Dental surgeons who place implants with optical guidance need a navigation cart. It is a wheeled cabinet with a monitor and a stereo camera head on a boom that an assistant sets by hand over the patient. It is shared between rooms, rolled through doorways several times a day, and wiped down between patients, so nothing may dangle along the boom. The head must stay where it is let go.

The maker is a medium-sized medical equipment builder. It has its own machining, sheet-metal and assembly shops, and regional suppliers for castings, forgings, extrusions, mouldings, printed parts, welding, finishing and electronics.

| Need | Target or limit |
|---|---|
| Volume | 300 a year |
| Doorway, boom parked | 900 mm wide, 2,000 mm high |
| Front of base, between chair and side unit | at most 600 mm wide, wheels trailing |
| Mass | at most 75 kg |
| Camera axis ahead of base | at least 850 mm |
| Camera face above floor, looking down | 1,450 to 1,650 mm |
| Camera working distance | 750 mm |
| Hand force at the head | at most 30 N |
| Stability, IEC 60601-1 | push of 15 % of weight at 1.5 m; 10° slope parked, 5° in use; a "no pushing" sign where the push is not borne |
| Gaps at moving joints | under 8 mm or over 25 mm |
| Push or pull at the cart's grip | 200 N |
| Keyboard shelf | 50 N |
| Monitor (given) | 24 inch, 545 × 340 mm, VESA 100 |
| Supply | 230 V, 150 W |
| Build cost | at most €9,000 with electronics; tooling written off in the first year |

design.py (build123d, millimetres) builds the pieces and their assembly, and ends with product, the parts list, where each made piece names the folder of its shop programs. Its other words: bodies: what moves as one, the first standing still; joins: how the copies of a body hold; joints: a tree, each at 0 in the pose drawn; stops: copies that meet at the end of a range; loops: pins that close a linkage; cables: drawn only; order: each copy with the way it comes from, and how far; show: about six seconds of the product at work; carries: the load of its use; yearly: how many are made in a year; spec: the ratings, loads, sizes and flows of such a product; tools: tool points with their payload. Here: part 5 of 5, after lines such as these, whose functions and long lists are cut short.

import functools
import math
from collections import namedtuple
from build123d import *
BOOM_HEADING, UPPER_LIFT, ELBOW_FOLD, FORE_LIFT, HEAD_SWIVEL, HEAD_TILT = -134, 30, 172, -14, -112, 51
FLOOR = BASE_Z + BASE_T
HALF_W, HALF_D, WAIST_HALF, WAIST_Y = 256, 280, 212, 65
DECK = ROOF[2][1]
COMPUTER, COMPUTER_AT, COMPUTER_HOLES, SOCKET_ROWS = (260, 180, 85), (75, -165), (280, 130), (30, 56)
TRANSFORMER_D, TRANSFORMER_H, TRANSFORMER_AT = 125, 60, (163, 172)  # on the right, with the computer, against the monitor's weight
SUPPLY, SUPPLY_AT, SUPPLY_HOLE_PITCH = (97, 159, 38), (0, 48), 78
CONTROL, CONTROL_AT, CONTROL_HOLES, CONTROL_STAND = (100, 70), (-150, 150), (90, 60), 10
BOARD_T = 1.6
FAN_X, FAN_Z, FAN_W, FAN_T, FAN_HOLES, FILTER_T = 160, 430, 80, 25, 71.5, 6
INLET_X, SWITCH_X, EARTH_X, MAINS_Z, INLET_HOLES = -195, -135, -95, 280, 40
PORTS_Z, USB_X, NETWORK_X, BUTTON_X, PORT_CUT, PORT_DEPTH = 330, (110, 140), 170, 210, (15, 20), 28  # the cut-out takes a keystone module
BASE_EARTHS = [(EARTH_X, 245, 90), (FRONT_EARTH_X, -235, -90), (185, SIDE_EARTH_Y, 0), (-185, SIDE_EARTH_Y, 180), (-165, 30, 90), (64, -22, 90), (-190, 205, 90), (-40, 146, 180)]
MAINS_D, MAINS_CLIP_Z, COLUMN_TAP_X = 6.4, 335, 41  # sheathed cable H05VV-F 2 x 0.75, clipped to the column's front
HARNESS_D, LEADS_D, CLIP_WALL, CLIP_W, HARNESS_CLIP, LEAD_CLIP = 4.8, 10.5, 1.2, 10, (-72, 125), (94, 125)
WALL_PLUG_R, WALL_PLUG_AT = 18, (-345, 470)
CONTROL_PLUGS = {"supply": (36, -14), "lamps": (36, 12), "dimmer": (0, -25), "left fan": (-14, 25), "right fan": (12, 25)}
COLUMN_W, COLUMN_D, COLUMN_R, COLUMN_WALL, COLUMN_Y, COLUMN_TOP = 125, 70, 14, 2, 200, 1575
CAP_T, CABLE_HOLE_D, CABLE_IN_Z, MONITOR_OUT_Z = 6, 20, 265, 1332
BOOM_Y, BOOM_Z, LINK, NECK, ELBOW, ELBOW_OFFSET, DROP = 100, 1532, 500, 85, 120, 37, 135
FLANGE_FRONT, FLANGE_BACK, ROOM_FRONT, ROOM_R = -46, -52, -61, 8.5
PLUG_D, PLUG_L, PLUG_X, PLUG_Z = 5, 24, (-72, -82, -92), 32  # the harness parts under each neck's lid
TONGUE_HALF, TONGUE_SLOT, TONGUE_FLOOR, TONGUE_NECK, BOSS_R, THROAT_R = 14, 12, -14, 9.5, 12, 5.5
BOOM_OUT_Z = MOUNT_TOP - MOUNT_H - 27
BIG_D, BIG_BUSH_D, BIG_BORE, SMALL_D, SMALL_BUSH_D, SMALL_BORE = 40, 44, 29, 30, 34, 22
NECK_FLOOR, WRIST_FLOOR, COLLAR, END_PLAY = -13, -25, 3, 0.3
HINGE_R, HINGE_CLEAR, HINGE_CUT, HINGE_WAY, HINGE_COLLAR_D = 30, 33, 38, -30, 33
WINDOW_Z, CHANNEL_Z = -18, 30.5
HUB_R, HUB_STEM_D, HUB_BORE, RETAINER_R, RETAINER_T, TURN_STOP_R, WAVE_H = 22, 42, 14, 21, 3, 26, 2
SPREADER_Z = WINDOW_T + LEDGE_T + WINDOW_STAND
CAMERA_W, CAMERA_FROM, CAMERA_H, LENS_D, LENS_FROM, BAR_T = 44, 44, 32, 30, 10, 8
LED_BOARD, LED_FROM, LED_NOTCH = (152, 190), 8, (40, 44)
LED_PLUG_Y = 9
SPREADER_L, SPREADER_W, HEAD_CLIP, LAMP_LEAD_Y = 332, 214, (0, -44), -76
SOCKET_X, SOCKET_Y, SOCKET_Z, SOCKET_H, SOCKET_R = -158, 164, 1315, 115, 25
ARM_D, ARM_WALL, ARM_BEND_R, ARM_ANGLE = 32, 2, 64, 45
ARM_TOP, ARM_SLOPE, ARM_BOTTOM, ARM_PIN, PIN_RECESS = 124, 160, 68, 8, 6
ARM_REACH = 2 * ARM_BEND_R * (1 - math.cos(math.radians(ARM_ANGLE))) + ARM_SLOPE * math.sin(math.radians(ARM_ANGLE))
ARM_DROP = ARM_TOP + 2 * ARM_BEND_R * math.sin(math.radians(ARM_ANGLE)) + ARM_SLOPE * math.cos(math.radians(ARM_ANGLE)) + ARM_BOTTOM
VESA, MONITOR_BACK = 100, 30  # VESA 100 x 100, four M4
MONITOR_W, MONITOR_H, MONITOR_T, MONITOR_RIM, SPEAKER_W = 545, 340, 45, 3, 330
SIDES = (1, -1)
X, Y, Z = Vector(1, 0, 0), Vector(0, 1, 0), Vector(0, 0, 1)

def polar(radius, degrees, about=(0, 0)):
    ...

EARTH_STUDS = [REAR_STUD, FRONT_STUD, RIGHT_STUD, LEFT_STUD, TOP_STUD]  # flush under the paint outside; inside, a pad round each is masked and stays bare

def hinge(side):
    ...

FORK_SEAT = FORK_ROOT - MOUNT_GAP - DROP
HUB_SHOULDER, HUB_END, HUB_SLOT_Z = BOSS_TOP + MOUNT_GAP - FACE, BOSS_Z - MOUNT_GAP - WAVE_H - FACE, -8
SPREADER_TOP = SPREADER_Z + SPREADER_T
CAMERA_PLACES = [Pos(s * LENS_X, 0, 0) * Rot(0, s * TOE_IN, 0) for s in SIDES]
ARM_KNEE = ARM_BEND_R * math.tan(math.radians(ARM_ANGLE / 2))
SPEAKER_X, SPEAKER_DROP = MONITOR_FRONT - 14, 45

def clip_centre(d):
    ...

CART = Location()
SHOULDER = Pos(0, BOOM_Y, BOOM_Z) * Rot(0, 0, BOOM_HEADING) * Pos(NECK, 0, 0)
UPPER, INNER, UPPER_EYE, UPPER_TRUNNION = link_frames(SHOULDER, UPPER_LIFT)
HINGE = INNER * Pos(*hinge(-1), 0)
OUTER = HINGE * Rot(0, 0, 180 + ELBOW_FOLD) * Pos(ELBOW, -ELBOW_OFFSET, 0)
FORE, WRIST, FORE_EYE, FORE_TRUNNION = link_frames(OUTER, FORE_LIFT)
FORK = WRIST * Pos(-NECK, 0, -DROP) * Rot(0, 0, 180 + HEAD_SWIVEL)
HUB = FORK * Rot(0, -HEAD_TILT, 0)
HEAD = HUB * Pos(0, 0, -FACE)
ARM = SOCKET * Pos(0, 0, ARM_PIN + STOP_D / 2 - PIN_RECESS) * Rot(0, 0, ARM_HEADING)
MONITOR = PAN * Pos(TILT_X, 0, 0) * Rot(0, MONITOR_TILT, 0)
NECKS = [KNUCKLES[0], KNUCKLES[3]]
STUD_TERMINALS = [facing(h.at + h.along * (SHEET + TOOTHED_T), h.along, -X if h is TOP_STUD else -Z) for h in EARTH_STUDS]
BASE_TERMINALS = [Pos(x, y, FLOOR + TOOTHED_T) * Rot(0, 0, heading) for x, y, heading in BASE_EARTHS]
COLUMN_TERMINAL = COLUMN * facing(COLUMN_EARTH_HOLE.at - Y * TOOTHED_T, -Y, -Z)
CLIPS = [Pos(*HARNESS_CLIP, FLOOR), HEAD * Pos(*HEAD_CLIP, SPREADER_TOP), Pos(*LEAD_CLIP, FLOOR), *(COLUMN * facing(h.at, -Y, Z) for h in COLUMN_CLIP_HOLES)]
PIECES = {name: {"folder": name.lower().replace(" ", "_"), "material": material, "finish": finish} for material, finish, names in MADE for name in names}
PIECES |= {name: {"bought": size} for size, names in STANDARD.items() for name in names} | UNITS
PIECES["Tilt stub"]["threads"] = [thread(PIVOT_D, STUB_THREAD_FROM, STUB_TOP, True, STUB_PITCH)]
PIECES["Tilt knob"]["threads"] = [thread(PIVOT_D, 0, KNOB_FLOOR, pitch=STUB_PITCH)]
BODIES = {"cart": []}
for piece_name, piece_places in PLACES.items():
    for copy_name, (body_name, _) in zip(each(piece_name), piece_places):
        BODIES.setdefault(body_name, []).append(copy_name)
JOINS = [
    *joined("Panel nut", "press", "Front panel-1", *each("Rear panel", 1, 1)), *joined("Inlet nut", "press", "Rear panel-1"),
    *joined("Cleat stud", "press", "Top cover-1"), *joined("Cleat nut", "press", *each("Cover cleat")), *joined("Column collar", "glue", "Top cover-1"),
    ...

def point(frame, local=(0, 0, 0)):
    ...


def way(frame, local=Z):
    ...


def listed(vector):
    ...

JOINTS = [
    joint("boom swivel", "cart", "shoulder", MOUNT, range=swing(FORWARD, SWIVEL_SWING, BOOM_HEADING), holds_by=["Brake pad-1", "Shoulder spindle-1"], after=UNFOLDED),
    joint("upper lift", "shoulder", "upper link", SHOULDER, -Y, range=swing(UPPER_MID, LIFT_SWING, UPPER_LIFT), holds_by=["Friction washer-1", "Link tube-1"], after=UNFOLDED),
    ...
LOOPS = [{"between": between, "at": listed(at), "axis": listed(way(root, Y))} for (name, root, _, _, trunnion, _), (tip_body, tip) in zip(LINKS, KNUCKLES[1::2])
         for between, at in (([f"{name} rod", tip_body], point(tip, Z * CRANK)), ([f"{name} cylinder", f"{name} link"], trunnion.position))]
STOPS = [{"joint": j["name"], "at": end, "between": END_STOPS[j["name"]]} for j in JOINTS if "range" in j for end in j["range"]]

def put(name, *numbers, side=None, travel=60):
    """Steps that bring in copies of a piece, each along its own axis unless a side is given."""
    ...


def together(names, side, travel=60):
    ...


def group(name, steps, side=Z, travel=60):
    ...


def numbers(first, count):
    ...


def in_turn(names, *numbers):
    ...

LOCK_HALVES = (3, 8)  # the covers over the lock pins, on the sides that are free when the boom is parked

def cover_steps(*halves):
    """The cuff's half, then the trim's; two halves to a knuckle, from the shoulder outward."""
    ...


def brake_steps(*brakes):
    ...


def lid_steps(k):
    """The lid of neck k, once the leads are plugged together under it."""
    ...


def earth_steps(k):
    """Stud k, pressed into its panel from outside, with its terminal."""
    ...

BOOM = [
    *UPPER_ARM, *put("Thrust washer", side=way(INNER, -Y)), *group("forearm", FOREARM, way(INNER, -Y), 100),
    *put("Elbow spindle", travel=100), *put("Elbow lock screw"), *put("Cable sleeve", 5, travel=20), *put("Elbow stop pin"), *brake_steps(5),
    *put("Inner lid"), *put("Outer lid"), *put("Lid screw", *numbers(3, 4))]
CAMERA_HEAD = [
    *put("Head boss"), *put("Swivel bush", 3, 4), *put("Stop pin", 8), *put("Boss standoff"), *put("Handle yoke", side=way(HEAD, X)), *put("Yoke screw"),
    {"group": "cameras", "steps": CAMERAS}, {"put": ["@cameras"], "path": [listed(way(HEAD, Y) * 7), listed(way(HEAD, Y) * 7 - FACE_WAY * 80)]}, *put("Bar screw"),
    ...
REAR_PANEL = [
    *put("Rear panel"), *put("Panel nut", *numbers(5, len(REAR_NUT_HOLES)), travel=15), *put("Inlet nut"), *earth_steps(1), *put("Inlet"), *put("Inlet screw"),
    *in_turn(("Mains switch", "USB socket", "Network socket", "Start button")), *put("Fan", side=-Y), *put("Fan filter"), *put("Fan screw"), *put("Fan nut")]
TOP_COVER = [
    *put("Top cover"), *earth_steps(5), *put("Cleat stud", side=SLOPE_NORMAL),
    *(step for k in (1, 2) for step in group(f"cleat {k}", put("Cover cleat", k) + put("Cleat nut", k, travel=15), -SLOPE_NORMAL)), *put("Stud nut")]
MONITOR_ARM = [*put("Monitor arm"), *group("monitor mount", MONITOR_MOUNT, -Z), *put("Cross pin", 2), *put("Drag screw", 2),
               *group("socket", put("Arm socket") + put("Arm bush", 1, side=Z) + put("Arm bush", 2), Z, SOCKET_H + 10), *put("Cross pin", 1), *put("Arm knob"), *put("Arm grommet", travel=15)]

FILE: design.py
ORDER = [
    *put("Base plate"), *put("Castor spacer", side=-Z), *put("Castor bolt"), *put("Foot", side=-Z),
    *put("Rear foot", side=-Z), *put("Outrigger", side=-Z), *put("Outrigger bolt"), *put("Foot screw"),
    *(step for k in range(1, 5) for step in together([f"Castor {part}-{k}" for part in ("stem", "fork", "wheel")], -Z)),
    *put("Column"), *put("Column bolt"), *put("Side grommet", 1, 2), *put("Track grommet"), *put("Mains clip"), *put("Clip screw", 4, 5),
    *put("Cover post"), *put("Post screw"), *put("Transformer"), *put("Transformer bolt", travel=70), *put("Computer"), *put("Computer screw"),
    *put("Harness clip", 1), *put("Lead clip"), *put("Clip screw", 1, 3), *put("Supply"), *put("Supply screw"), *put("Board standoff"), *put("Control board"), *put("Board screw"),
    *in_turn(("Earth washer", "Earth terminal"), *numbers(len(EARTH_STUDS) + 1, len(BASE_EARTHS) + 1)), *put("Earth screw"),
    *group("rear panel", REAR_PANEL, Y), *group("front panel", put("Front panel") + put("Panel nut", *numbers(1, 4), travel=15) + earth_steps(2), -Y),
    *group("right panel", put("Right panel") + earth_steps(3), X), *group("left panel", put("Left panel") + earth_steps(4), -X), *put("Panel screw"),
    *group("top cover", TOP_COVER, Z, 100), *put("Cover knob"), *put("Cover screw"), *put("Edge screw"),
    *group("grip", put("Grip bar") + put("Grip cheek", 1, side=X) + put("Grip cheek", 2, side=-X)), *put("Cheek screw", travel=80),
    *put("Track cover", travel=COLUMN_TOP - FLOOR), *put("Column collar", travel=COLUMN_TOP - DECK + 10), *put("Tray nut", travel=600), *put("Tray", side=Y), *put("Tray screw"),
    *put("Slot nut", 2, side=Z, travel=400), *put("Slot nut", 1, side=Z, travel=400), *put("Side grommet", 3),
    *put("Boom slide", travel=260), *group("mount", put("Boom mount") + put("Mount bush"), -Y), *put("Mount screw", travel=90), *put("Access plug"), *put("Column cap"), *put("Column cap screw"),
    *group("monitor arm", MONITOR_ARM, -X), *put("Socket screw"),
    *together(["Monitor-1", "Screen-1"], way(MONITOR, X)), *put("Monitor screw"), *put("Speaker", side=way(MONITOR, -Z)), *put("Speaker screw"),
    *group("boom", BOOM, Z, 160), *put("Shoulder ring", side=-Z), *brake_steps(1, 2, 3, 4), *put("Mount cap", side=-Z), *put("Mount cap screw"), *lid_steps(1),
    *group("head", CAMERA_HEAD, -Z), *put("Dog screw"), *put("Wrist ring", side=Z, travel=80), *put("Drag screw", 1), *lid_steps(2),
    *put("Lock pin"), *cover_steps(*LOCK_HALVES),  # with the head on, the lock pins are drawn and put to rest
    *put("Keyboard"), *put("Mouse"), *put("Cord plug"), *put("Wall plug", side=Z)]


# ---------------------------------------------------------------- cables

def run(body, frame, *stations):
    """Stations (place, heading) of a cable's way, given in a frame."""
    return [(body, point(frame, at), way(frame, Vector(heading).normalized())) for at, heading in stations]


def fixed(*stations):
    return run("cart", CART, *stations)


def backward(stations):
    return [(body, at, -heading) for body, at, heading in stations[::-1]]


def strand(stations, k, count=3, radius=1.2):
    """Lead k of those that run as a bundle."""
    last, out = stations[0][2], []
    side = Plane((0, 0, 0), z_dir=last).from_local_coords(polar(radius, 360 * k / count))
    for body, at, heading in stations:
        side, last = side - (last + heading) * (side.dot(heading) / (1 + last.dot(heading))), heading
        out.append((body, at + side, heading))
    return out


def coil(bodies, frame, start, end):
    """A service coil about a joint's axis, between places (radius, angle, z). It winds and unwinds as the joint turns, so that no lead is twisted."""
    (r, angle, z), (dr, turn, dz) = start, (b - a for a, b in zip(start, end))
    count = round(abs(turn) / 90)
    stations = [(Rot(0, 0, angle + turn * t), r + dr * t, z + dz * t) for t in (k / count for k in range(count + 1))]
    return [station for k, (spin, radius, level) in enumerate(stations)
            for station in run(bodies[2 * k > count], frame * spin, ((radius, 0, level), (dr, radius * math.radians(turn), dz)))]


def cable(d, stations, colour="black"):
    return {"d": d, "finish": f"{colour} rubber", "through": [[body, listed(at), listed(heading)] for body, at, heading in stations]}


def lamp_cores(*lengths):
    """The lamps' lead, in lengths that plug together: 24 V and its switched return, each 0.14 mm2."""
    cores = []
    for k, colour in enumerate(("red", "black")):
        stations = iter(strand(sum(lengths, []), k, 2, LAMP_CORE_D / 2))
        cores += [cable(LAMP_CORE_D, [next(stations) for _ in length], colour) for length in lengths]
    return cores


def neck_plug(body, frame, k, side):
    """From the contacts of plug k under a neck's lid, down to the bracket (side 1) or to the spindle (side -1)."""
    x = PLUG_X[k]
    return run(body, frame, ((x, 0, PLUG_Z), side * Y), ((x, side * PLUG_L / 2, PLUG_Z), side * Y), ((x, side * (PLUG_L / 2 + 9), PLUG_Z - 10), -Z))


def to_bracket(body, frame):
    return run(body, frame, ((ROOM_FRONT + 4, 0, 0), X), ((TONGUE_FLOOR, 0, 0), X))


def down_spindle(bodies, frame, r, top, bottom, turns):
    """From a neck into its spindle, in a coil down the bore, and out below, still at radius r from the axis."""
    axis = frame * Pos(-NECK, 0, 0)
    return [*run(bodies[0], axis, ((0, -r, top), -Z)), *coil(bodies, axis, (r, 0, top - 10), (r, 360 * turns, bottom + 10)), *run(bodies[1], axis, ((0, r, bottom), -Z))]


def through_link(body, frame):
    return run(body, frame, ((22, 0, 2), X), ((38, 0, 2), X), ((110, 18, 12), X), ((LINK - 70, 16, 10), X), ((LINK - 22, 0, 0), X))


def from_hinge(body, frame, side, z):
    """From the elbow's spindle, by the window or the channel, to a bracket."""
    centre, out = Vector(*hinge(side), z), Vector(polar(1, side * HINGE_WAY))
    return run(body, frame, (centre + out * 18, out), (centre + out * 44, out), ((ROOM_FRONT - 9, side * 7, z / 2), (1, -side * 0.4, -math.copysign(1.5, z)))) + to_bracket(body, frame)


def into_column(side, y, z):
    return fixed(((side * (COLUMN_W / 2 + 3), COLUMN_Y + y, z), -side * X), ((side * (COLUMN_W / 2 - 15), COLUMN_Y + y, z), -side * X))


def computer_socket(x, row=0):
    return fixed(((COMPUTER_AT[0] + x, COMPUTER_AT[1] + COMPUTER[1] / 2 + 4, FLOOR + SOCKET_ROWS[row]), Y))


def port_lead(k, x):
    """From the computer's upper row of sockets, over the transformer, to the back of a module in the rear panel."""
    return computer_socket(30 * k, 1) + fixed(((142 + 10 * k, 20, 310), (0, 1, 0.4)), ((x, HALF_D - PORT_DEPTH - 40, PORTS_Z), Y), ((x, HALF_D - PORT_DEPTH, PORTS_Z), Y))


def supply_terminal(x):
    return fixed(((SUPPLY_AT[0] + x, SUPPLY_AT[1] - SUPPLY[1] / 2 + 7, FLOOR + 16), Z), ((SUPPLY_AT[0] + x, SUPPLY_AT[1] - SUPPLY[1] / 2 + 7, FLOOR + 50), Z))


def board_plug(name):
    return fixed((Vector(*CONTROL_AT, FLOOR + CONTROL_STAND + BOARD_T) + Vector(CONTROL_PLUGS[name]), Z))


def through_clip(body, frame, d, heading, lane=(0, 0, 0)):
    return run(body, frame, *((clip_centre(d) + lane + heading * (s * CLIP_W / 2), heading) for s in (-1, 1)))


def clipped_lead(x):
    """One of the two leads that share the clip on the column's right."""
    return through_clip("cart", CLIPS[2], LEADS_D, Y, (x, 0, 0)) + fixed(((90 + x, 172, CABLE_IN_Z - 16), (0.2, 1, 0.6)))


def tail(terminal):
    return run("cart", terminal, ((15, 0, 1.4), X))


def camera_lead(k):
    s = SIDES[k]
    bends = ((s * 20 - 10, -66, 29), s * X), ((s * 75, -72, 34), (s, 0, 0.3)), ((s * 112, -68, 64), (s * 0.4, 0.3, 1))
    return run("head", HEAD, *bends) + run("head", HEAD * CAMERA_PLACES[k], *(((0, y, CAMERA_FROM + CAMERA_H + 4), Y) for y in (-30, -5)))


def lamp_plug(side, y):
    return run("head", HEAD, ((side * (LED_FROM + LED_NOTCH[0] + 2), y, SPREADER_Z - BOARD_T - 2.5), side * X))


def monitor_lead(s):
    """Up the column, over into the arm's top, past both cross pins and down to the monitor."""
    lane, knee = Vector(7 * s, 0, 0), Vector(polar(1, ARM_ANGLE - 90)[0], 0, polar(1, ARM_ANGLE - 90)[1])
    top, low = Vector(0, 0, -ARM_TOP - ARM_KNEE), Vector(ARM_REACH, 0, ARM_BOTTOM + ARM_KNEE - ARM_DROP)
    y, across = COLUMN_Y + 2.7 * s, knee.cross(Y) * 7 * s
    return [*into_column(1, 2.7 * s, CABLE_IN_Z - 3), *fixed(((22, y, CABLE_IN_Z + 25), Z), ((0, y, MONITOR_OUT_Z - 30), Z), ((-30, y, MONITOR_OUT_Z), -X), ((-COLUMN_W / 2 - 4, y, MONITOR_OUT_Z), -X), ((-128, 182 - 5 * s, SOCKET_Z + 54 - 4 * s), (-2, -1, 0))),
            *run("monitor arm", ARM, (lane + Z * 10, -Z), (top + Z * ARM_KNEE + lane, -Z), (top + knee * ARM_KNEE + across, knee), (low - knee * ARM_KNEE + across, knee), (low - Z * ARM_KNEE + lane, -Z), (lane + (ARM_REACH, 0, -ARM_DROP - 5), -Z)),
            *run("monitor", MONITOR, ((-32, 12 * s, -82), -Z), ((MONITOR_BACK - 11, 12 * s, -112), X))]


def inlet_wire(s, colour):
    """The live or the neutral core, from the inlet to the switch beside it."""
    inlet_y = HALF_D - 45
    return cable(2.5, fixed(((INLET_X - 7 * s, inlet_y, MAINS_Z + 8), -Y), (((INLET_X + SWITCH_X) / 2, inlet_y - 24 - 5 * s, MAINS_Z + 8), X), ((SWITCH_X + 6 * s, HALF_D - 22, MAINS_Z + 8), Y)), colour)


TRANSFORMER_TOP = Vector(*TRANSFORMER_AT, FLOOR + TRANSFORMER_H)
PRIMARY_WAY = [*fixed(((SWITCH_X, HALF_D - 22, MAINS_Z - 8), -Y), ((-115, 190, 303), (1, -1.5, 0.9))),
               *(station for clip in CLIPS[3:] for station in through_clip("cart", clip, MAINS_D, -Y)), *fixed((TRANSFORMER_TOP + (-38, 0, 0), -Z))]
SECONDARY_WAY = [*fixed((TRANSFORMER_TOP + (-26, -28, 0), Z), ((108, 112, 312), (-1, -1.2, 0)), ((46, 18, 312), (-0.5, -1, 0))), *backward(supply_terminal(26))]
COIL_R = SMALL_BORE / 2 - 3.5
COLUMN_WAY = [
    *through_clip("cart", CLIPS[0], HARNESS_D, Y), *fixed(((-92, 172, CABLE_IN_Z - 13), (-0.2, 1, 0.6))), *into_column(-1, 0, CABLE_IN_Z),
    *fixed(((-22, COLUMN_Y, CABLE_IN_Z + 25), Z), ((0, COLUMN_Y + 12, BOOM_OUT_Z - 200), Z), ((0, COLUMN_Y + 12, BOOM_OUT_Z - 25), Z), ((0, COLUMN_Y - 13, BOOM_OUT_Z), -Y), ((0, BOOM_Y + 20, BOOM_OUT_Z), -Y), ((0, BOOM_Y, BOOM_OUT_Z + 16), Z)),
    *backward(down_spindle(("shoulder", "cart"), SHOULDER, BIG_BORE / 2 - 4, NECK_FLOOR, NECK_FLOOR - 80, 3))]
BOOM_WAY = [
    *to_bracket("shoulder", SHOULDER), *through_link("upper link", UPPER), *backward(from_hinge("inner elbow", INNER, -1, WINDOW_Z)),
    *coil(("inner elbow", "outer elbow"), HINGE, (COIL_R, 90 - HINGE_WAY, WINDOW_Z + 1), (COIL_R, 5 * 360 + 90 + ELBOW_FOLD + HINGE_WAY, CHANNEL_Z + 4)),
    *from_hinge("outer elbow", OUTER, 1, CHANNEL_Z + 6), *through_link("fore link", FORE), *backward(to_bracket("wrist", WRIST))]
HEAD_WAY = [
    *down_spindle(("wrist", "fork"), WRIST, COIL_R, WRIST_FLOOR + 5, FORK_SEAT, 6),
    *run("fork", FORK, ((0, 0, HUB_R - 6), -Z)), *run("hub", HUB, ((0, 0, -12), -Z), ((0, 0, HUB_END - RETAINER_T), -Z)), *run("hub", HEAD, ((6, -5, SPREADER_TOP + 8), (1, -0.2, -0.3))),
    *coil(("hub", "head"), HEAD, (12, 0, SPREADER_TOP + 7), (26, 900, SPREADER_TOP + 5)), *through_clip("head", CLIPS[1], HARNESS_D, -Y)]
LAMP_WAY = run("head", HEAD, ((-6, LAMP_LEAD_Y + 12, SPREADER_TOP + 14), (0.3, -1, 0)), ((0, LAMP_LEAD_Y, SPREADER_TOP + 1), -Z), ((0, LAMP_LEAD_Y, SPREADER_Z - 1), -Z),
               ((0, LAMP_LEAD_Y + 11, 9.5), Y), ((0, -26, 9.5), Y), ((17, -LED_PLUG_Y, 11), X))
EARTH_SLACK = [[], [], [], [], fixed(((-190, 85, 400), -Z), ((-150, 20, 370), (1, 0, -0.5)), ((-165, 75, 270), -Z))]  # the top cover lifts on its lead

LEAD_STARTS = [computer_socket(30 * k - 90) + fixed(((-40, 5 * k - 50, 246), -X), ((-66 + 4 * k, -10, 240), Y), ((-74 + 3 * k, 50, 236), (-0.15, 1, -0.1))) for k in (0, 1)]
LEAD_STARTS.append(board_plug("lamps") + fixed(((-108, 125, 264), (0.3, -1, 0)), ((-92, 82, 245), -Z)))
LEAD_ENDS = [camera_lead(0), camera_lead(1), LAMP_WAY + lamp_plug(1, -LED_PLUG_Y)]
COAX_D, LAMP_CORE_D = 1.4, 1


def boom_lead(k):
    """A camera's coaxial lead or the lamps', in three lengths that plug together under the necks' lids: the column's, the boom's and the head's."""
    shoulder, wrist = NECKS
    return [LEAD_STARTS[k] + strand(COLUMN_WAY, k) + backward(neck_plug(*shoulder, k, -1)),
            neck_plug(*shoulder, k, 1) + strand(BOOM_WAY, k) + backward(neck_plug(*wrist, k, 1)),
            neck_plug(*wrist, k, -1) + strand(HEAD_WAY, k) + LEAD_ENDS[k]]


# Mains 230 V, 1 A: cord, fused inlet, two-pole switch, isolation transformer, supply. From the switch on, live and neutral run in a sheath, which two clips hold on the column.
# Earth: from the inlet to a screw of its own in the base, and from the base by leads of their own to each panel, the top cover, the column and the supply; every terminal lies on a serrated washer and bare metal.
# 24 V, 6.3 A from the supply: computer 3.3 A with the cameras, monitor 1.5 A, control board 0.7 A behind its own fuse.
# Control board: both fans and the two lamp boards (0.4 A, through the boom); an isolated output of the computer switches the lamps and dims them at 25 kHz.
# Each camera has one micro-coaxial lead to the frame grabber for data, 12 V and trigger; its plugs, 5 across, pass every sleeve.
# The monitor has 24 V, sound and its USB sockets; that plug, 12 x 6.5, passes every grommet and both cross pins.
# Two rear sockets take 5 V by USB from the computer, the speaker bar from the monitor; network socket and start button each have a lead to the computer. Keyboard and mouse are wireless.
# No axis is driven, so the mains switch is the only stop.
CABLES = [
    cable(7, fixed(((INLET_X, HALF_D + 49, MAINS_Z), Y), ((-235, 400, 190), (-0.4, 0.2, -1)), ((-330, 540, 3.5), (-1, 1, 0)), ((-440, 530, 3.5), (-1, -2, 0)), ((-465, 370, 3.5), (0.3, -1, 0)), ((-405, 300, 3.5), (1, 0.5, 0)), ((*WALL_PLUG_AT, WALL_PLUG_R), Y))),
    inlet_wire(1, "brown"), inlet_wire(-1, "blue"), cable(MAINS_D, PRIMARY_WAY, "grey"), cable(MAINS_D, SECONDARY_WAY, "grey"),
    cable(2.5, fixed(((INLET_X, HALF_D - 45, MAINS_Z - 8), -Y), ((INLET_X - 14, 222, 250), -Z), ((INLET_X - 8, 244, 228), X)) + backward(tail(BASE_TERMINALS[6])), "yellow"),
    *(cable(2.5, tail(stud) + slack + backward(tail(base)), "yellow") for stud, slack, base in zip(STUD_TERMINALS, EARTH_SLACK, BASE_TERMINALS)),
    cable(2.5, tail(COLUMN_TERMINAL) + fixed(((-70, 148, 235), -Z)) + backward(tail(BASE_TERMINALS[7])), "yellow"),
    cable(2.5, tail(BASE_TERMINALS[5]) + fixed(((60, 8, 255), Z), ((32, -4, 288), (-1, -0.5, 0))) + backward(supply_terminal(10)), "yellow"),
    cable(5, computer_socket(-30) + fixed(((38, -46, 275), (-0.5, 0.3, 1)), ((0, -38, 304), -X)) + backward(supply_terminal(-28))),
    cable(4, supply_terminal(-16) + fixed(((-30, 30, 305), (-0.5, 1, 0)), ((-85, 105, 295), (-1, 1, -0.5))) + backward(board_plug("supply"))),
    cable(3, computer_socket(-90, 1) + fixed(((-70, -44, 290), (-1, 0.1, 0.1)), ((-145, 20, 295), (-0.2, 1, 0))) + backward(board_plug("dimmer"))),
    *(cable(4, port_lead(k, x)) for k, x in enumerate((*USB_X, NETWORK_X, BUTTON_X))),
    cable(3, board_plug("left fan") + fixed(((-FAN_X - 4, 185, 300), Z), ((-FAN_X, HALF_D - 15, FAN_Z - FAN_W / 2), Z))),
    cable(3, board_plug("right fan") + fixed(((-138, 170, 300), Z), ((-80, 156, 345), X), ((90, 156, 345), X), ((FAN_X, HALF_D - 15, FAN_Z - FAN_W / 2), Z))),
    *(cable(COAX_D, length) for k in (0, 1) for length in boom_lead(k)),
    *lamp_cores(*boom_lead(2)),
    *lamp_cores(backward(lamp_plug(1, LED_PLUG_Y)) + lamp_plug(-1, LED_PLUG_Y)),
    cable(5, computer_socket(30) + fixed(((104, 20, 242), (-0.1, 1, -0.1)), ((84, 70, 232), (-0.3, 1, -0.1))) + clipped_lead(-2.6) + monitor_lead(-1)),
    cable(5, supply_terminal(-4) + fixed(((18, 28, 290), (0.7, 1, 0)), ((74, 78, 255), (0.4, 0.7, -1))) + clipped_lead(2.6) + monitor_lead(1)),
    cable(3, run("monitor", MONITOR, ((MONITOR_BACK - 4, 28, -119), -Z), ((SPEAKER_X - 20, 28, -MONITOR_H / 2 - 26), X)))]

product = {
    "name": "Dental navigation cart",
    "yearly": 300,
    "pieces": PIECES,
    "bodies": BODIES,
    "joins": JOINS,
    "joints": JOINTS,
    "loops": LOOPS,
    "stops": STOPS,
    "cables": CABLES,
    "order": ORDER,
    # Parked, the cart bears the push of IEC 60601-1 (edition 3.1) from any side. With the boom out it doesn't, so the column carries the sign "no pushing" (ISO 7010-P017)
    "tools": [{"on": "Head boss-1", "at": listed(HEAD.position), "payload_kg": 0}],  # the head is the boom's only load; every axis is set by hand
    "carries": [{"on": ["Tray-1"], "newtons": 50}],
    "show": [
        {"move": {"fore lift": 30, "elbow": -70}, "seconds": 1.2},
        {"move": {"boom swivel": 30, "upper lift": -18, "elbow": -140, "fore lift": 20}, "seconds": 1.5},
        {"move": {"head swivel": 100, "head tilt": -70, "head turn": 80}, "seconds": 1.4},
        {"move": {"monitor swivel": -45, "monitor pan": 30, "monitor tilt": -15}, "seconds": 1},
        {"light": True, "seconds": 1}],
    "spec": {"grams": 59000, "volts": 230, "watts": 150, "mates": [["Monitor-1", "VESA 100"]]},
}
